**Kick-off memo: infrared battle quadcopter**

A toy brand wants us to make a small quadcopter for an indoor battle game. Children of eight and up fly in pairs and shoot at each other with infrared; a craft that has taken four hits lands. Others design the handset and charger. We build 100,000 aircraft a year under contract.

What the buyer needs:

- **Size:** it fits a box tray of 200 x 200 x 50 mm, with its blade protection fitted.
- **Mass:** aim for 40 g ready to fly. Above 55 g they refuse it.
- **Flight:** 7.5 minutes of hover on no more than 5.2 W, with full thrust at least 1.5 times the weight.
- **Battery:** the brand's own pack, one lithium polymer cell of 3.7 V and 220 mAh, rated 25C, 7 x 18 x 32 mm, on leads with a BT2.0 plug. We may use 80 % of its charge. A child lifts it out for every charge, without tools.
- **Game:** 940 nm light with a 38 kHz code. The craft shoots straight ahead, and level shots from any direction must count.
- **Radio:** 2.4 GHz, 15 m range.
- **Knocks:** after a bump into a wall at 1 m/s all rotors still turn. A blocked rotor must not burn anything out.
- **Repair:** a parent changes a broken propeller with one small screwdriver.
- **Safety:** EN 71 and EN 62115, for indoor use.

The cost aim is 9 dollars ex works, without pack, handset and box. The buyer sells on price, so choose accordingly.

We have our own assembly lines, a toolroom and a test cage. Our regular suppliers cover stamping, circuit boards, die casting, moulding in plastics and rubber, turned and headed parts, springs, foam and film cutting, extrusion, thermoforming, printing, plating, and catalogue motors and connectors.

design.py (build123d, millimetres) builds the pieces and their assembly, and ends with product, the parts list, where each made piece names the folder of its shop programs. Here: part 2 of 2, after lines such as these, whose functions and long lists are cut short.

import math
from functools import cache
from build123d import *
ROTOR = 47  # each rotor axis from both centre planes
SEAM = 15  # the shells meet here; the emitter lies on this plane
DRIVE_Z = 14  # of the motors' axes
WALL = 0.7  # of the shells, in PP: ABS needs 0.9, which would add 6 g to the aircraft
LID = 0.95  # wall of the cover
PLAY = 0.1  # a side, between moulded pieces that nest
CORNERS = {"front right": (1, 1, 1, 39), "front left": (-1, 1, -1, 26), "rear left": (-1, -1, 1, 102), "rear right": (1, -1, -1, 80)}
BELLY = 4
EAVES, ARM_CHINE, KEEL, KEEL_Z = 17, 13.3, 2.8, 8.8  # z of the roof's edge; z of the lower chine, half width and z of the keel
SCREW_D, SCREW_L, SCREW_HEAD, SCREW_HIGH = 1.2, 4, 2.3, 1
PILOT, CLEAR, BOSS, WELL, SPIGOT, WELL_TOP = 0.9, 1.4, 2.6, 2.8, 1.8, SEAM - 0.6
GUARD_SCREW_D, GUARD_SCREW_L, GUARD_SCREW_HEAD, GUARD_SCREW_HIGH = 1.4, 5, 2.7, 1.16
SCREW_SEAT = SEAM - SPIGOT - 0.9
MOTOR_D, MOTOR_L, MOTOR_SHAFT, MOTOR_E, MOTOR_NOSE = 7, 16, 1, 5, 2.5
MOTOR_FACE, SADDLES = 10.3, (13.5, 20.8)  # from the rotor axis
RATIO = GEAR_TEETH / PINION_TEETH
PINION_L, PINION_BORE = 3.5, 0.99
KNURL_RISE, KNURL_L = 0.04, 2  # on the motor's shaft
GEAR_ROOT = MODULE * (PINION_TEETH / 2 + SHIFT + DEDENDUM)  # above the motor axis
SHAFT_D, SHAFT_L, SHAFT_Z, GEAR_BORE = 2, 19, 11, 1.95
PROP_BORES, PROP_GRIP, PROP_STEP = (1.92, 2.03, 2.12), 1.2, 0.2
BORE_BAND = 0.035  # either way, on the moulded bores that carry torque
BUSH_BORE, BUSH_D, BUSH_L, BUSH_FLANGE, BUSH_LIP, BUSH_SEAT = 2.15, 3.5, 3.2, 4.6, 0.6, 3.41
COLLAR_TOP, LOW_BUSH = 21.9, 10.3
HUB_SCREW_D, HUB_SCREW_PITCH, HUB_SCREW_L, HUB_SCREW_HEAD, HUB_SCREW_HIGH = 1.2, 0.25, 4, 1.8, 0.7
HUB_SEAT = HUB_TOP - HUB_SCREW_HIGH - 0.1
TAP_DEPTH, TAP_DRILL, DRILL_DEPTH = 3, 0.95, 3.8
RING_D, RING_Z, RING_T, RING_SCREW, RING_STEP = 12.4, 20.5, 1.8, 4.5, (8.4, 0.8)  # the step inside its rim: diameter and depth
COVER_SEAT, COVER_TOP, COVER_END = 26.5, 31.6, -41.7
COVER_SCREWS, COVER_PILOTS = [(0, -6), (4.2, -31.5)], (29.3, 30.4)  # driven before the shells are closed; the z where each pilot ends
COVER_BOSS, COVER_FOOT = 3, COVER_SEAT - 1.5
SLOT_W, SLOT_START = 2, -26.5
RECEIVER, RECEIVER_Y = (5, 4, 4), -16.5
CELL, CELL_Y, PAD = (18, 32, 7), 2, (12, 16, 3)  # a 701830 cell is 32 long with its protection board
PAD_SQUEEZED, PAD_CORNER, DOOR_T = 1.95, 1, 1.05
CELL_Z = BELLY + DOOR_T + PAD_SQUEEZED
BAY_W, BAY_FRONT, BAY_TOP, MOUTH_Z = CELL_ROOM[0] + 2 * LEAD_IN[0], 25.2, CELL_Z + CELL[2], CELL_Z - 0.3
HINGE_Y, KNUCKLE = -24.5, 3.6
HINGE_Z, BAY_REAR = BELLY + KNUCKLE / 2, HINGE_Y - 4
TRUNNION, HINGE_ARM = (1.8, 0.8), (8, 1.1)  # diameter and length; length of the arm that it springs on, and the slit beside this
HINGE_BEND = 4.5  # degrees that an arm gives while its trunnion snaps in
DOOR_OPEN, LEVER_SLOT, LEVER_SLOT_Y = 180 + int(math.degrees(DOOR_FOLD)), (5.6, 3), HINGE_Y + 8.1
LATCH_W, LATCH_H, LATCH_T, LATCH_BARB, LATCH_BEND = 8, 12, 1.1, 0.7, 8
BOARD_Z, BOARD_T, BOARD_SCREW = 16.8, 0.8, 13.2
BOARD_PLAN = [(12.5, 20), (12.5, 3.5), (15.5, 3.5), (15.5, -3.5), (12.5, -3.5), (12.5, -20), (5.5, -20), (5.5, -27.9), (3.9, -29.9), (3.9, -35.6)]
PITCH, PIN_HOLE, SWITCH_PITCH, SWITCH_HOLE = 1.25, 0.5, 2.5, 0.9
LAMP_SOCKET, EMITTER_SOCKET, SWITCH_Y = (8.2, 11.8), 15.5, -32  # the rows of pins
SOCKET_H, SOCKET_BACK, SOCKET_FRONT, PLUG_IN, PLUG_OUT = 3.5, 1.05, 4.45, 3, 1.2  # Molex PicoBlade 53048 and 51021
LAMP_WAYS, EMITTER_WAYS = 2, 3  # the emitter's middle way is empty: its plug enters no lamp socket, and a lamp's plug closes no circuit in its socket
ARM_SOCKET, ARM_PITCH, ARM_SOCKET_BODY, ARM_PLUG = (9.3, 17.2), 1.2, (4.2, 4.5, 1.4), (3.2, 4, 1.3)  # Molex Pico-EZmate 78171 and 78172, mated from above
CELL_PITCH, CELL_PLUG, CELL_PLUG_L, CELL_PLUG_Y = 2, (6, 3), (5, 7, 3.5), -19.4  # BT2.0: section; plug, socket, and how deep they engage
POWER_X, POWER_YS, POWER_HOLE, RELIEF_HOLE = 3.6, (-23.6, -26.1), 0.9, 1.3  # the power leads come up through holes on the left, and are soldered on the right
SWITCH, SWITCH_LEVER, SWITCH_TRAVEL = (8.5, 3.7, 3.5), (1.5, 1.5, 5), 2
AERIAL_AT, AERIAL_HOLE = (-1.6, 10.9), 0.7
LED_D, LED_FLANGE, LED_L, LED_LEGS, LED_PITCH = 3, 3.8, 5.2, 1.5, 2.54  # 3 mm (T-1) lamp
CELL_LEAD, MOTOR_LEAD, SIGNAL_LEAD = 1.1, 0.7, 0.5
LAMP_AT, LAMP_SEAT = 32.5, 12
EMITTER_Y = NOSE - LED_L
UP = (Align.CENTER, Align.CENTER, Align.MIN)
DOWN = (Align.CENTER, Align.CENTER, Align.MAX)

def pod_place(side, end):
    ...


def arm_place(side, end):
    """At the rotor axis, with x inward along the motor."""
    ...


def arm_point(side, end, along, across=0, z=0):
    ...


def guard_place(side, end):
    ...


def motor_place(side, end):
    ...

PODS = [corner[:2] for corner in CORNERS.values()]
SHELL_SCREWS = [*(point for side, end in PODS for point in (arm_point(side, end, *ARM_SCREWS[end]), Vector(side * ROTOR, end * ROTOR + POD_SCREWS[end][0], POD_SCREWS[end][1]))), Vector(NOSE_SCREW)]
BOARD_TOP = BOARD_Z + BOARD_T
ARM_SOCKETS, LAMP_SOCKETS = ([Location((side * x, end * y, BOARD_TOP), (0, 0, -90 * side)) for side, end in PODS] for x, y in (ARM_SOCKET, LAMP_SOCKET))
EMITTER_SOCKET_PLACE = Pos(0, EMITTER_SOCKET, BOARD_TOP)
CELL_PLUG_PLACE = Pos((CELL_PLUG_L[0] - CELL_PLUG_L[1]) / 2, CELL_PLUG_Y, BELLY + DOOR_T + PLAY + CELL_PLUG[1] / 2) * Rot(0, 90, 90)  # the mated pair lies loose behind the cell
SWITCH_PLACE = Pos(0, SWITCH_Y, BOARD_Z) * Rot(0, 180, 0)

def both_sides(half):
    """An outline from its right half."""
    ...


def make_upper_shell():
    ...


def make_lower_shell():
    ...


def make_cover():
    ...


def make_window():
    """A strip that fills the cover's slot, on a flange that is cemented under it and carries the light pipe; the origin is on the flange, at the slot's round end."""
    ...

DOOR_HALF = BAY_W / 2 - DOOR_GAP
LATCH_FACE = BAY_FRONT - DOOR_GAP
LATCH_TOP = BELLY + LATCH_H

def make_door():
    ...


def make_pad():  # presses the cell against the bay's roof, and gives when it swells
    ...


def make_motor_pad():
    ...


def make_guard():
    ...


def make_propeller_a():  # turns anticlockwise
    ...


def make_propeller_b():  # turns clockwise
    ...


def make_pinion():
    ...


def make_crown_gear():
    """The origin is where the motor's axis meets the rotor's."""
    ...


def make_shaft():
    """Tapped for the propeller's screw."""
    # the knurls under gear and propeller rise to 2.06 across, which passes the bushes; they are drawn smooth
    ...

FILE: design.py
def make_bush():
    """The origin is on the thrust face of the flange."""
    with BuildPart() as bush:
        with BuildSketch(Plane.XZ):
            Polygon((BUSH_BORE / 2 + 0.15, 0), (BUSH_FLANGE / 2, 0), (BUSH_FLANGE / 2, BUSH_LIP), (BUSH_D / 2, BUSH_LIP), (BUSH_D / 2, BUSH_L - 0.3), (BUSH_D / 2 - 0.15, BUSH_L),
                    (BUSH_BORE / 2, BUSH_L), (BUSH_BORE / 2, 0.3), align=None)
        revolve(axis=Axis.Z)
    return bush.part


# ---------------------------------------------------------------- control board
def pin_row(place, ways, pitch):
    return [(place * Pos((k - (ways - 1) / 2) * pitch, 0)).position for k in range(ways)]


def make_board():
    rows = [*((place, LAMP_WAYS, PITCH, PIN_HOLE) for place in LAMP_SOCKETS), (EMITTER_SOCKET_PLACE, EMITTER_WAYS, PITCH, PIN_HOLE),
            (SWITCH_PLACE, 3, SWITCH_PITCH, SWITCH_HOLE), (Pos(*AERIAL_AT), 1, 0, AERIAL_HOLE),
            *((Pos(side * POWER_X, y), 1, 0, hole) for side, hole in ((1, POWER_HOLE), (-1, RELIEF_HOLE)) for y in POWER_YS)]
    with BuildPart() as board:
        with BuildSketch():
            add(board_outline())
            with Locations((BOARD_SCREW, 0), (-BOARD_SCREW, 0)):
                Circle(CLEAR / 2, mode=Mode.SUBTRACT)
            for place, ways, pitch, hole in rows:
                with Locations(*[(pin.X, pin.Y) for pin in pin_row(place, ways, pitch)]):
                    Circle(hole / 2, mode=Mode.SUBTRACT)
        extrude(amount=BOARD_T)
    return board.part


def board_outline():
    with BuildSketch() as outline:
        Polygon(*both_sides(BOARD_PLAN)[::-1], align=None)
        fillet(outline.vertices(), 1)
    return outline.sketch


# ---------------------------------------------------------------- bought parts
def knurl(d, start):
    """A length of straight knurl on a pin."""
    with BuildPart() as teeth:
        with BuildSketch(Plane.XY.offset(start)):
            Polygon(*[tuple(Vector(d / 2 + KNURL_RISE * (-1) ** k, 0).rotate(Axis.Z, 15 * k))[:2] for k in range(24)], align=None)
        extrude(amount=KNURL_L)
    return teeth.part


def make_motor_can():
    with BuildPart() as can:
        Cylinder(MOTOR_D / 2, MOTOR_L, align=DOWN)
        fillet(can.edges().group_by(Axis.Z)[-1], 0.4)
        Cylinder(MOTOR_NOSE / 2, 0.5, align=UP)
        with Locations((0, 0, -MOTOR_L)):
            Cylinder(MOTOR_D / 2 - 0.5, 0.4, align=UP, mode=Mode.SUBTRACT)  # the brush cap lies inside the rolled rim
        with Locations((0, 0, 0.5)):
            Cylinder(MOTOR_SHAFT / 2 + 0.03, MOTOR_L - 1.5, align=DOWN, mode=Mode.SUBTRACT)
    return can.part


def make_motor_shaft():
    with BuildPart() as shaft:
        with Locations((0, 0, MOTOR_E)):
            Cylinder(MOTOR_SHAFT / 2, MOTOR_E + MOTOR_L - 3, align=DOWN)
        chamfer(shaft.edges().group_by(Axis.Z)[-1], 0.1)
        add(knurl(MOTOR_SHAFT, MOTOR_E - KNURL_L - 1))
    return shaft.part


def make_screw(d=SCREW_D, length=SCREW_L, head=SCREW_HEAD, high=SCREW_HIGH):
    with BuildPart() as screw:
        with BuildSketch(Plane.XZ) as section:
            Polygon((0, -length), (d / 10, -length), (d / 2, -length + 0.8 * d), (d / 2, 0), (head / 2, 0), (head / 2, high), (0, high), align=None)
            fillet(section.vertices().group_by(Axis.Y)[-1].sort_by(Axis.X)[-1], head / 5)
        revolve(axis=Axis.Z)
        with Locations((0, 0, high)):  # cross recess
            Box(d, d / 4, high / 2, align=DOWN, mode=Mode.SUBTRACT)
            Box(d / 4, d, high / 2, align=DOWN, mode=Mode.SUBTRACT)
    return screw.part


def make_hub_screw():
    with BuildPart() as screw:
        Cylinder(HUB_SCREW_HEAD / 2, HUB_SCREW_HIGH, align=UP)
        fillet(screw.edges().group_by(Axis.Z)[-1], 0.25)
        with Locations((0, 0, HUB_SCREW_HIGH)):
            Box(2 * HUB_SCREW_HEAD, 0.3, HUB_SCREW_HIGH, mode=Mode.SUBTRACT)
        Cylinder(HUB_SCREW_D / 2, HUB_SCREW_L, align=DOWN)
        chamfer(screw.edges().group_by(Axis.Z)[0], 0.15)
    return screw.part


def make_cell():
    with BuildPart() as cell:
        Box(*CELL, align=UP)
        fillet(cell.edges().filter_by(Axis.Y), 1.5)
    return cell.part


def make_led():
    with BuildPart() as led:
        Cylinder(LED_D / 2, LED_L, align=UP)
        fillet(led.edges().sort_by(Axis.Z)[-1], LED_D / 2 - 0.1)
        Cylinder(LED_FLANGE / 2, 1, align=UP)
        with GridLocations(LED_PITCH, 1, 2, 1):
            Box(0.5, 0.5, LED_LEGS, align=DOWN)
    return led.part


def make_receiver():
    with BuildPart() as receiver:
        Box(RECEIVER[0], RECEIVER[1], RECEIVER[2] - 1.8, align=UP)
        Cylinder(1.8, RECEIVER[2], align=UP)
        fillet(receiver.edges().sort_by(Axis.Z)[-1], 1.5)
    return receiver.part


# The plugs of lamps and emitter. The origin is in the middle of the header's row of pins, and the mouth faces +y.
SIDE_ENTRY = Location((0, -SOCKET_BACK, SOCKET_H / 2), (-90, 0, 0))
PLUG_TIGHT = 0.04


def socket_body(ways):
    return (ways - 1) * PITCH + 3, SOCKET_H, SOCKET_BACK + SOCKET_FRONT


def make_plug(ways=LAMP_WAYS, tight=PLUG_TIGHT):
    wide, thick, long = socket_body(ways)
    with BuildPart() as plug:
        with Locations(SIDE_ENTRY * Pos(0, 0, long - PLUG_IN)):
            Box(wide - 1 + tight, thick - 1, PLUG_IN + PLUG_OUT, align=UP)
            with Locations((0, -(thick - 1) / 2)):
                Box(1, 1, PLUG_IN + PLUG_OUT, align=UP)  # key
        with Locations(SIDE_ENTRY * Pos(0, 0, long + PLUG_OUT)):
            Box(wide, thick - 1, 0.6, align=DOWN)  # grip
    return plug.part


def make_socket(ways=LAMP_WAYS):
    plug = make_plug(ways, 0)
    with BuildPart() as socket:
        with Locations(SIDE_ENTRY):
            Box(*socket_body(ways), align=UP)
        add(plug, mode=Mode.SUBTRACT)
        with GridLocations(PITCH, 1, ways, 1):
            Box(PITCH / 4, PITCH / 4, BOARD_T + 1.2, align=DOWN)
    return socket.part


def make_arm_plug(tight=PLUG_TIGHT):
    """It is pressed down into its tray, and the leads leave toward +y."""
    wide, long, high = ARM_PLUG
    with BuildPart() as plug:
        with BuildSketch(Plane.XY.offset(0.35)):
            with Locations((0, ARM_SOCKET_BODY[1] / 2)):
                Rectangle(wide + tight, long, align=(Align.CENTER, Align.MAX))
                Rectangle(wide + 1, 0.6, align=(Align.CENTER, Align.MAX), mode=Mode.SUBTRACT)
                Rectangle(2 * ARM_PITCH, 1, align=(Align.CENTER, Align.MAX))  # the neck keys it
        extrude(amount=high)
    return plug.part


def make_arm_socket():
    plug = make_arm_plug(0)
    with BuildPart() as socket:
        Box(*ARM_SOCKET_BODY, align=UP)
        add(plug, mode=Mode.SUBTRACT)
    return socket.part


def cell_plug_section(less):
    """Two corners are cut off, as its key."""
    with BuildSketch() as section:
        Rectangle(CELL_PLUG[0] - less, CELL_PLUG[1] - less)
        chamfer(section.vertices().group_by(Axis.Y)[-1], 0.7)
    return section.sketch


def make_cell_plug():
    """The origin is on the face where plug and socket meet."""
    with BuildPart() as plug:
        extrude(cell_plug_section(0), -CELL_PLUG_L[0])
        extrude(cell_plug_section(1 - PLUG_TIGHT), CELL_PLUG_L[2])
    return plug.part


def make_cell_socket():
    with BuildPart() as socket:
        extrude(cell_plug_section(0), CELL_PLUG_L[1])
        extrude(cell_plug_section(1), CELL_PLUG_L[2] + PLAY, mode=Mode.SUBTRACT)
    return socket.part


def make_switch_body():
    with BuildPart() as body:
        Box(*SWITCH, align=UP)
        with Locations((0, 0, SWITCH[2])):
            Box(SWITCH_LEVER[0] + SWITCH_TRAVEL + 0.2, SWITCH_LEVER[1] + 0.2, 1, align=DOWN, mode=Mode.SUBTRACT)
        with GridLocations(SWITCH_PITCH, 1, 3, 1):
            Box(0.6, 0.4, BOARD_T + 1.2, align=DOWN)
    return body.part


def make_switch_lever():
    with BuildPart() as lever:
        with Locations((-SWITCH_TRAVEL / 2, 0, SWITCH[2] - 0.95)):
            Box(*SWITCH_LEVER[:2], SWITCH_LEVER[2] + 0.95, align=UP)
    return lever.part


# ---------------------------------------------------------------- wiring
def lead(d, colour, *stations):
    return {"d": d, "finish": colour + " plastic", "through": [["frame", list(at), list(Vector(way).normalized())] for at, way in stations]}


def plug_end(place, ways, pin):
    """Where a lead enters the plug of a lamp or the emitter, in one of its two outer ways, and the way it runs there."""
    at, inside = ((place * SIDE_ENTRY * Pos((pin - 0.5) * (ways - 1) * PITCH, 0, socket_body(ways)[2] + PLUG_OUT - step)).position for step in (0, 1))
    return at, inside - at


def arm_leads(side, end, sense, socket, lamp_socket):
    """The pinion lies under the gear, so a motor seen from its shaft turns the way its rotor does seen from above.
    Red and blue leads mark a clockwise motor, white and black an anticlockwise one; red and white are plus."""
    inward = arm_point(side, end, 1) - arm_point(side, end, 0)
    leads = []
    for pin, way, motor_colour, lamp_colour in zip((0, 1), (-1, 1), ("red", "blue") if sense < 0 else ("white", "black"), ("red", "black")):
        mouth = (socket * Pos(way * ARM_PITCH / 2, ARM_SOCKET_BODY[1] / 2, 1)).position
        leads += [lead(MOTOR_LEAD, motor_colour, (arm_point(side, end, MOTOR_FACE + MOTOR_L - 0.4, side * way * MOTOR_D / 5, DRIVE_Z), inward),
                       (arm_point(side, end, LAMP_AT, side * way * 2.1, SEAM + 0.6), inward + (0, 0, 0.35)), (arm_point(side, end, LAMP_AT + 6, side * way * 0.7 + 0.4, SEAM + 2.4), inward + (0, 0, 0.2)), (mouth, (-side, 0, 0))),
                  lead(SIGNAL_LEAD, lamp_colour, (arm_point(side, end, LAMP_AT, side * way * LED_PITCH / 2, LAMP_SEAT + 1 + LED_LEGS), (0, 0, 1)),
                       (arm_point(side, end, LAMP_AT + 1.9, side * way * 0.5, SEAM + 1.4), inward), ((side * 16.1 + end * way * 0.1, end * 13.2 - side * way * 0.8, SEAM + 0.5), (0, -end, 1)), plug_end(lamp_socket, LAMP_WAYS, pin))]
    return leads


def body_leads():
    """The cell's leads and the board's are each long enough to lift the mated plugs out of the bay."""
    leads = []
    for pin, way, colour, y in zip((0, 1), (-1, 1), ("red", "black"), POWER_YS):
        leads += [lead(SIGNAL_LEAD, colour, ((way * LED_PITCH / 2, EMITTER_Y - LED_LEGS, SEAM), (0, -1, 0)), plug_end(EMITTER_SOCKET_PLACE, EMITTER_WAYS, pin))]
        plug, socket = (CELL_PLUG_PLACE.position + (along, -way * CELL_PITCH / 2, 0) for along in (-CELL_PLUG_L[0], CELL_PLUG_L[1]))
        r = POWER_X  # of each bend
        leads += [lead(CELL_LEAD, colour, ((2.8 + way, CELL_Y - CELL[1] / 2, BAY_TOP - 1.6), (0, -1, 0)), (plug + (3, 0, 2 * r), (-1, 0, 0)), (plug + (0, 0, 2 * r), (-1, 0, 0)), (plug + (-r, 0, r), (0, 0, -1)), (plug, (1, 0, 0))),
                  lead(CELL_LEAD, colour, (socket, (1, 0, 0)), (socket + (r, -0.4, r), (0, -0.25, 1)), (socket + (0, -2.4, 2 * r), (-1, -0.5, 0)), ((0, y, BOARD_Z - r), (-1, 0, 0)), ((-r, y, BOARD_Z), (0, 0, 1)),
                       ((-r, y, BOARD_TOP), (0, 0, 1)), ((0, y, BOARD_TOP + r), (1, 0, 0)), ((r, y, BOARD_TOP), (0, 0, -1)))]
    # a quarter-wave aerial, whose far end is free
    aerial = lead(SIGNAL_LEAD, "white", ((*AERIAL_AT, BOARD_TOP), (0, 0, 1)), ((0, AERIAL_AT[1] + 6, 24), (0, 1, 0)), ((0, AERIAL_AT[1] + 26, 20.2), (0, 1, -0.3)))
    return [*leads, aerial]


if __name__ == "__main__":
    OVER = Rot(180, 0, 0)
    propeller_a, propeller_b, guard, screw, led = make_propeller_a(), make_propeller_b(), make_guard(), make_screw(), make_led()
    can, motor_shaft, pinion, gear, shaft, bush = make_motor_can(), make_motor_shaft(), make_pinion(), make_crown_gear(), make_shaft(), make_bush()
    hub_screw, guard_screw, motor_pad = make_hub_screw(), make_screw(GUARD_SCREW_D, GUARD_SCREW_L, GUARD_SCREW_HEAD, GUARD_SCREW_HIGH), make_motor_pad()
    arm_socket, arm_plug, socket, plug = make_arm_socket(), make_arm_plug(), make_socket(), make_plug()
    emitter_socket, emitter_plug = make_socket(EMITTER_WAYS), make_plug(EMITTER_WAYS)
    blades = [pod_place(side, end) * Rot(0, 0, angle) for side, end, sense, angle in CORNERS.values()]
    lamps = [arm_place(*corner) * Pos(LAMP_AT, 0, LAMP_SEAT + 1) * Rot(0, 0, 90) * OVER for corner in PODS]
    assembly = Compound(children=[
        Pos() * make_lower_shell(),  # Lower shell-1
        Pos() * make_upper_shell(),  # Upper shell-1
        Pos() * make_cover(),  # Cover-1
        Pos(0, SLOT_START - PLAY / 2, COVER_TOP - LID) * make_window(),  # Infrared window-1
        Pos() * make_door(),  # Battery door-1
        Pos(0, CELL_Y, BELLY + DOOR_T) * make_pad(),  # Foam pad-1
        *[guard_place(*corner) * guard for corner in PODS],  # Guard
        blades[0] * propeller_a,  # Front propeller A-1
        blades[1] * propeller_b,  # Front propeller B-1
        blades[2] * propeller_a,  # Rear propeller A-1
        blades[3] * propeller_b,  # Rear propeller B-1
        *[place * Pos(0, 0, HUB_SEAT) * hub_screw for place in blades],  # Propeller screw
        *[pod_place(*corner) * Pos(0, 0, SHAFT_Z) * shaft for corner in PODS],  # Rotor shaft
        *[arm_place(*corner) * Pos(0, 0, DRIVE_Z) * gear for corner in PODS],  # Crown gear
        *[pod_place(*corner) * Pos(0, 0, LOW_BUSH + BUSH_L) * OVER * bush for corner in PODS],  # Bush
        *[pod_place(*corner) * Pos(0, 0, COLLAR_TOP - BUSH_L) * bush for corner in PODS],  # Bush
        *[motor_place(*corner) * can for corner in PODS[1::2]],  # Motor can
        *[motor_place(*corner) * motor_shaft for corner in PODS[1::2]],  # Motor shaft
        *[motor_place(*corner) * can for corner in PODS[::2]],  # Reverse motor can
        *[motor_place(*corner) * motor_shaft for corner in PODS[::2]],  # Reverse motor shaft
        *[arm_place(*corner) * Pos(sum(SADDLES) / 2, 0, KEEL_Z + WALL) * motor_pad for corner in PODS],  # Motor pad
        *[motor_place(*corner) * Pos(0, 0, MOTOR_E - PINION_L - 0.2) * pinion for corner in PODS],  # Pinion
        Pos(0, 0, BOARD_Z) * make_board(),  # Control board-1
        *[place * arm_socket for place in ARM_SOCKETS],  # Arm socket
        *[place * arm_plug for place in ARM_SOCKETS],  # Arm plug
        *[place * socket for place in LAMP_SOCKETS],  # Lamp socket
        *[place * plug for place in LAMP_SOCKETS],  # Lamp plug
        EMITTER_SOCKET_PLACE * emitter_socket,  # Emitter socket-1
        EMITTER_SOCKET_PLACE * emitter_plug,  # Emitter plug-1
        CELL_PLUG_PLACE * make_cell_socket(),  # Battery socket-1
        CELL_PLUG_PLACE * make_cell_plug(),  # Battery plug-1
        SWITCH_PLACE * make_switch_body(),  # Switch body-1
        SWITCH_PLACE * make_switch_lever(),  # Switch lever-1
        Pos(0, CELL_Y, CELL_Z) * make_cell(),  # Battery-1
        Pos(0, EMITTER_Y, SEAM) * Rot(-90, 0, 0) * led,  # Infrared emitter-1
        Pos(0, RECEIVER_Y, BOARD_TOP) * make_receiver(),  # Infrared receiver-1
        *[place * led for place in lamps[:2]],  # Blue lamp
        *[place * led for place in lamps[2:]],  # Red lamp
        *[Pos(at.X, at.Y, SCREW_SEAT) * OVER * screw for at in SHELL_SCREWS],  # Shell screw
        *[Pos(side * BOARD_SCREW, 0, BOARD_TOP) * screw for side in (1, -1)],  # Board screw
        *[Pos(*at, COVER_FOOT - WALL) * OVER * screw for at in COVER_SCREWS],  # Cover screw
        *[guard_place(*corner) * Pos(RING_SCREW, 0, RING_Z + RING_T) * guard_screw for corner in PODS],  # Guard screw
    ])

    def copies(name, first, last):
        return [f"{name}-{k}" for k in range(first, last + 1)]

    def step(names, way, travel):
        return {"put": [names] if isinstance(names, str) else names, "from": list(way), "travel": travel}

    def bought(name, material, finish, grams):
        return {"bought": name, "material": material, "finish": finish, "grams": grams}

    def close_bores(*heights):
        return {"features": [{"at": [0, 0, z], "size": [-BORE_BAND, BORE_BAND]} for z in heights]}

    ABOVE, BELOW = (0, 0, 1), (0, 0, -1)
    WHITE, BLUE, BLACK = "#f2f2f5 plastic", "#0a78d2 plastic", "#151517 plastic"
    MOTOR, REVERSE_MOTOR = (f"coreless motor 7 x 16, knurled shaft 1, 3.7 V, 55000 rpm, {hand}" for hand in ("clockwise, red and blue leads", "anticlockwise, white and black leads"))
    MOTORS = [(f"{hand} can-{k}", f"{hand} shaft-{k}") for k in (1, 2) for hand in ("Reverse motor", "Motor")]  # in the order of the corners
    SLIDE_SWITCH = "miniature slide switch SS12D00G5, SPDT, 0.5 A"
    TAPPING = {"bought": f"TAPPING {SCREW_D}x{SCREW_L}"}
    SMALL_PLUG = bought("plug PicoBlade 51021-0200, 1.25 mm pitch", "PA66", "white plastic", 0.02)
    SMALL_SOCKET = bought("header PicoBlade 53048-0210, 1.25 mm pitch", "PA66", "#e8dfc4 plastic", 0.06)
    PROPELLERS = ["Front propeller A-1", "Front propeller B-1", "Rear propeller A-1", "Rear propeller B-1"]
    LAMPS = copies("Blue lamp", 1, 2) + copies("Red lamp", 1, 2)
    SOCKETS = [*copies("Arm socket", 1, 4), *copies("Lamp socket", 1, 4), "Emitter socket-1"]
    ROTORS = [(k, name, side, end, sense, arm_point(side, end, 1) - arm_point(side, end, 0)) for k, (name, (side, end, sense, angle)) in enumerate(CORNERS.items(), 1)]

    product = {
        "name": "Sky Fighter infrared battle quadcopter",
        "yearly": 100000,
        "pieces": {
            "Lower shell": {"folder": "lower_shell", "material": "PP", "finish": WHITE},
            "Upper shell": {"folder": "upper_shell", "material": "PP", "finish": WHITE},
            "Cover": {"folder": "cover", "material": "SAN", "finish": BLUE},  # cover and window are clear plastics that are dyed, not pigmented, and pass 940 nm
            "Infrared window": {"folder": "window", "material": "PC", "finish": BLACK},
            "Battery door": {"folder": "door", "material": "ABS", "finish": WHITE},
            "Foam pad": {"folder": "pad", "material": "foam", "finish": "black foam"},
            "Motor pad": {"folder": "motor_pad", "material": "foam", "finish": "black foam"},
            "Guard": {"folder": "guard", "material": "ABS", "finish": WHITE},
            "Front propeller A": {"folder": "propeller_a", "material": "PP", "finish": BLUE},
            "Front propeller B": {"folder": "propeller_b", "material": "PP", "finish": BLUE},
            "Rear propeller A": {"folder": "propeller_a", "material": "PP", "finish": BLACK},
            "Rear propeller B": {"folder": "propeller_b", "material": "PP", "finish": BLACK},
            "Rotor shaft": {"folder": "shaft", "material": "cold-heading steel C10C", "finish": "nickel",
                            "threads": [{"male": False, "d": HUB_SCREW_D, "pitch": HUB_SCREW_PITCH, "from": [0, 0, SHAFT_L], "to": [0, 0, SHAFT_L - TAP_DEPTH]}]},
            "Crown gear": {"folder": "crown_gear", "material": "acetal (POM)", "finish": "white plastic"},
            "Pinion": {"folder": "pinion", "material": "PA6", "finish": "white plastic"},
            "Bush": {"folder": "bush", "material": "PA6", "finish": BLACK},
            "Control board": {"folder": "board", "material": "FR4", "finish": "green"},
            "Motor can": bought(MOTOR, "steel, nickel plated", "nickel", 2.5),
            "Motor shaft": bought(MOTOR, "stainless steel", "steel", 0.15),
            "Reverse motor can": bought(REVERSE_MOTOR, "steel, nickel plated", "nickel", 2.5),
            "Reverse motor shaft": bought(REVERSE_MOTOR, "stainless steel", "steel", 0.15),
            "Battery": bought("lithium polymer pouch cell 701830, 3.7 V, 220 mAh, 25C, 7 x 18 x 32 with protection board, 24 AWG leads", "foil pouch, lithium polymer", "silver foil", 6),
            "Battery plug": bought("in-line plug BT2.0, 2 mm pitch, 9 A", "PA66", "white plastic", 0.13),
            "Battery socket": bought("in-line socket BT2.0, 2 mm pitch, 9 A, on 24 AWG leads", "PA66", "white plastic", 0.15),
            "Arm plug": bought("plug Pico-EZmate 78172-0002, 1.2 mm pitch, 3 A", "PA66", "black plastic", 0.02),
            "Arm socket": bought("header Pico-EZmate 78171-0002, 1.2 mm pitch, 3 A", "LCP", "black plastic", 0.03),
            "Lamp plug": SMALL_PLUG, "Lamp socket": SMALL_SOCKET,
            "Emitter plug": bought("plug PicoBlade 51021-0300, 1.25 mm pitch", "PA66", "white plastic", 0.03),
            "Emitter socket": bought("header PicoBlade 53048-0310, 1.25 mm pitch", "PA66", "#e8dfc4 plastic", 0.08),
            "Switch body": bought(SLIDE_SWITCH, "zinc steel", "zinc steel", 0.24),
            "Switch lever": bought(SLIDE_SWITCH, "pom", "black plastic", 0.04),
            "Infrared emitter": bought("infrared LED 3 mm, 940 nm, 50 mA, prewired", "epoxy", "#8a8790 plastic", 0.06),
            "Infrared receiver": bought("infrared receiver module IRM-H638T, 38 kHz, 3 V, surface mount", "epoxy", "black plastic", 0.1),
            "Blue lamp": bought("blue LED 3 mm, 20 mA, prewired", "epoxy", "#4f9dff plastic", 0.06),
            "Red lamp": bought("red LED 3 mm, 20 mA, prewired", "epoxy", "#e0382e plastic", 0.06),
            "Shell screw": TAPPING, "Board screw": TAPPING, "Cover screw": TAPPING, "Guard screw": {"bought": f"TAPPING {GUARD_SCREW_D}x{GUARD_SCREW_L}"},
            "Propeller screw": {**bought("spectacle screw M1.2 x 4, head 1.8, slotted, stainless, with nylon locking patch", "stainless steel 304", "stainless steel", 0.041),
                                "threads": [{"male": True, "d": HUB_SCREW_D, "pitch": HUB_SCREW_PITCH, "from": [0, 0, 0], "to": [0, 0, -HUB_SCREW_L]}]},
        },
        "tolerances": {
            "Crown gear": close_bores(GEAR_ROOT / 2), "Pinion": close_bores(PINION_L / 2),
            **{name.removesuffix("-1"): close_bores(SHAFT_Z + SHAFT_L - PROP_GRIP / 2, SHAFT_Z + SHAFT_L - DRILL_DEPTH) for name in PROPELLERS},
        },
        "bodies": {
            "frame": ["Lower shell-1"],
            **{f"{name} rotor": [PROPELLERS[k - 1], f"Propeller screw-{k}", f"Rotor shaft-{k}", f"Crown gear-{k}"] for k, name, *_ in ROTORS},
            **{f"{name} motor": [MOTORS[k - 1][1], f"Pinion-{k}"] for k, name, *_ in ROTORS},
            "door": ["Battery door-1", "Foam pad-1"],
            "cell": ["Battery-1"],
            "switch": ["Switch lever-1"],
        },
        # Each motor is shut in, and its pad keeps it from turning: about 8 mN m of friction against 2.3 at a stall.
        # A bush that is moulded undersize is still captive between its shoulder and the gear's hub.
        "joins": [
            *[join for k in range(1, 5) for join in (
                [f"Crown gear-{k}", f"Rotor shaft-{k}", "press"], [PROPELLERS[k - 1], f"Rotor shaft-{k}", "press"], [f"Pinion-{k}", MOTORS[k - 1][1], "press"],
                [f"Bush-{k}", "Lower shell-1", "press"], [f"Bush-{k + 4}", "Upper shell-1", "press"], [LAMPS[k - 1], "Lower shell-1", "press"])],
            *[[name, "Control board-1", "solder"] for name in [*SOCKETS, "Switch body-1", "Infrared receiver-1"]],
            *[[name.replace("socket", "plug"), name, "press"] for name in [*SOCKETS, "Battery socket-1"]],
            ["Infrared window-1", "Cover-1", "glue"], ["Foam pad-1", "Battery door-1", "glue"],
        ],
        "joints": [
            *[{"name": f"{name} rotor", "type": "hinge", "on": "frame", "moves": f"{name} rotor", "at": [side * ROTOR, end * ROTOR, SEAM], "axis": [0, 0, sense]} for k, name, side, end, sense, inward in ROTORS],
            *[{"name": f"{name} motor", "type": "hinge", "on": "frame", "moves": f"{name} motor", "at": list(motor_place(side, end).position), "axis": list(-inward * sense)} for k, name, side, end, sense, inward in ROTORS],
            {"name": "door", "type": "hinge", "on": "frame", "moves": "door", "at": [0, HINGE_Y, HINGE_Z], "axis": [-1, 0, 0], "range": [0, DOOR_OPEN],
             "after": {"latch": LATCH_BEND}, "holds_by": ["Battery door-1", "Lower shell-1"], "lifted": True},
            {"name": "cell", "type": "slide", "on": "frame", "moves": "cell", "at": [0, CELL_Y, CELL_Z], "axis": list(BELOW), "range": [0, BAY_TOP - BELLY], "comes_out": True,  # for every charge
             "after": {"latch": LATCH_BEND, "door": DOOR_OPEN}, "holds_by": ["Battery-1", "Foam pad-1"], "lifted": True},
            {"name": "switch", "type": "slide", "on": "frame", "moves": "switch", "at": [0, SWITCH_Y, BOARD_Z - SWITCH[2]], "axis": [-1, 0, 0], "range": [0, SWITCH_TRAVEL],
             "holds_by": ["Switch lever-1", "Switch body-1"]},
        ],
        # Both legs and the crown of the latch's hairpin bend.
        "limbs": [{"name": "latch", "of": "Battery door-1", "box": [[-LATCH_W / 2 - 0.5, LATCH_FACE - LATCH_T - 1, BELLY - 0.5], [LATCH_W / 2 + 0.5, LATCH_FACE + 2, LATCH_TOP - LATCH_T - 0.5]],
                   "at": [0, LATCH_FACE - LATCH_T, LATCH_TOP - LATCH_T - 0.5], "axis": [-1, 0, 0], "range": [0, LATCH_BEND]},
                  *[{"name": f"{hand} hinge arm", "of": "Battery door-1", "at": [side * (DOOR_HALF - DOOR_T / 2), HINGE_Y + HINGE_ARM[0], HINGE_Z], "axis": [0, 0, -side], "range": [0, HINGE_BEND],
                     "box": [[side * DOOR_HALF + way * (DOOR_T + PLAY), HINGE_Y + y, BELLY + z] for way, y, z in ((-1, -KNUCKLE, -0.5), (1, HINGE_ARM[0], KNUCKLE + 0.5))]} for hand, side in (("right", 1), ("left", -1))]],
        "stops": [{"joint": "door", "at": at, "between": ["Battery door-1", "Lower shell-1"]} for at in (0, DOOR_OPEN)] + [{"joint": "cell", "at": 0, "between": ["Battery-1", "Lower shell-1"]}],
        "couples": [{"follows": f"{name} motor", "drive": f"{name} rotor", "ratio": RATIO, "between": [f"Pinion-{k}", f"Crown gear-{k}"]} for k, name, *_ in ROTORS],
        # 0.64 mN m an ampere at the motor, 4 : 1 at 85 %: 1.3 mN m at 0.65 A, 2 mN m at 1 A and 11,000 rpm of the rotor.
        # Hover takes 0.9 mN m at 7,300 to 9,000 rpm, and 1.4 A from the cell; full thrust is 1.7 times the weight or more.
        "drives": [{"joint": f"{name} rotor", "by": list(MOTORS[k - 1]), "rated": 0.0013, "peak": 0.002, "speed": 66000, "brake": False} for k, name, *_ in ROTORS],
        "balances": True,
        # VBAT: the protected cell, 3.7 V, 1.4 A in hover and 4.1 A at full throttle, by 24 AWG leads and the in-line battery plug (9 A) to J7, then through fuse F1 (5 A).
        # It feeds the motors, the lamps and the emitter. The cell is lifted out, unplugged and charged outside.
        # +3V: from VBAT through the slide switch and regulator U4, 30 mA. It feeds controller U1, inertial sensor U2, radio U3 and infrared receiver U5.
        # Motors: 1 A each at full throttle, switched by Q1 to Q4 (5.7 A) with flywheel diodes D1 to D4, on arm plugs J1 to J4 (3 A), 28 AWG.
        # A blocked winding (0.74 ohm) would draw 3.6 A. U1 reads each motor's shunt (R14 to R17) in every pulse, shortens the pulses from 1.2 A on,
        # and stops all motors if that lasts 0.2 s; a closed throttle starts them again.
        # Cell voltage: divider R18, R19 to U1, which blinks the lamps at 3.3 V and lands at 3.1 V, after 7.5 minutes of hover and 80 % of the charge.
        # Lamps: 5 mA each, switched by Q6, on J9 to J12 (two ways). Emitter: 50 mA pulses, switched by Q5, on J5 (three ways). The cell's own protection is for a short circuit.
        # Stop: the switch takes U1's supply away, and resistors pull the gates down. There are no brakes or encoders.
        "cables": [*[wire for (k, name, side, end, sense, inward) in ROTORS for wire in arm_leads(side, end, sense, ARM_SOCKETS[k - 1], LAMP_SOCKETS[k - 1])], *body_leads()],

        "order": [
            {"put": ["Lower shell-1"]},
            step(copies("Bush", 1, 4), ABOVE, 15),
            step(LAMPS, ABOVE, 15),
            step(copies("Motor pad", 1, 4), ABOVE, 15),
            *[part for k, name, side, end, sense, inward in ROTORS for part in (
                {"group": f"{name} motor unit", "steps": [{"put": list(MOTORS[k - 1])}, step(f"Pinion-{k}", -inward, 8)]},
                step(f"@{name} motor unit", ABOVE, 25),
                {"group": f"{name} spindle", "steps": [{"put": [f"Rotor shaft-{k}"]}, step(f"Crown gear-{k}", BELOW, 15)]},
                step(f"@{name} spindle", ABOVE, 15))],
            {"group": "board", "steps": [{"put": ["Control board-1"]}, step([*SOCKETS, "Infrared receiver-1"], ABOVE, 8), step(["Switch body-1", "Switch lever-1"], BELOW, 8)]},
            step("@board", ABOVE, 25),
            step(copies("Board screw", 1, 2), ABOVE, 10),
            step(copies("Arm plug", 1, 4), ABOVE, 5),
            *[step(f"Lamp plug-{k}", (side, 0, 0), PLUG_IN + 1) for k, name, side, *_ in ROTORS],
            step("Infrared emitter-1", ABOVE, 10),
            step("Emitter plug-1", (0, 1, 0), PLUG_IN + 1),
            {"group": "cover", "steps": [{"put": ["Cover-1"]}, step("Infrared window-1", BELOW, 10)]},
            {"group": "top", "steps": [{"put": ["Upper shell-1"]}, step(copies("Bush", 5, 8), BELOW, 12), step("@cover", ABOVE, 12), step(copies("Cover screw", 1, 2), BELOW, 15)]},
            step("@top", ABOVE, 25),
            step(copies("Shell screw", 1, len(SHELL_SCREWS)), BELOW, 20),
            step(copies("Guard", 1, 4), ABOVE, 15),
            step(copies("Guard screw", 1, 4), ABOVE, 15),
            step(PROPELLERS, ABOVE, 22),
            step(copies("Propeller screw", 1, 4), ABOVE, 10),
            step("Battery-1", BELOW, 15),
            {"group": "power plugs", "steps": [{"put": ["Battery socket-1"]}, step("Battery plug-1", (-1, 0, 0), CELL_PLUG_L[2] + 1)]},
            step("@power plugs", BELOW, 15),
            {"group": "hatch", "steps": [{"put": ["Battery door-1"]}, step("Foam pad-1", ABOVE, 12)]},
            step("@hatch", BELOW, 15),
        ],
        "show": [
            {"move": {"switch": SWITCH_TRAVEL}, "light": True, "seconds": 0.6},
            {"move": {f"{name} rotor": 360 for name in CORNERS}, "seconds": 1.4},
            {"move": {f"{name} rotor": 1800 for name in CORNERS}, "seconds": 2.2, "steady": True},
            {"move": {f"{name} rotor": 2880 + 360 * sense for k, name, side, end, sense, inward in ROTORS}, "seconds": 1.8, "steady": True},
        ],
        "spec": {"size": [193, 193, 41], "grams": 40, "volts": 3.7, "watts": 5.2, "run_hours": 0.125},
    }
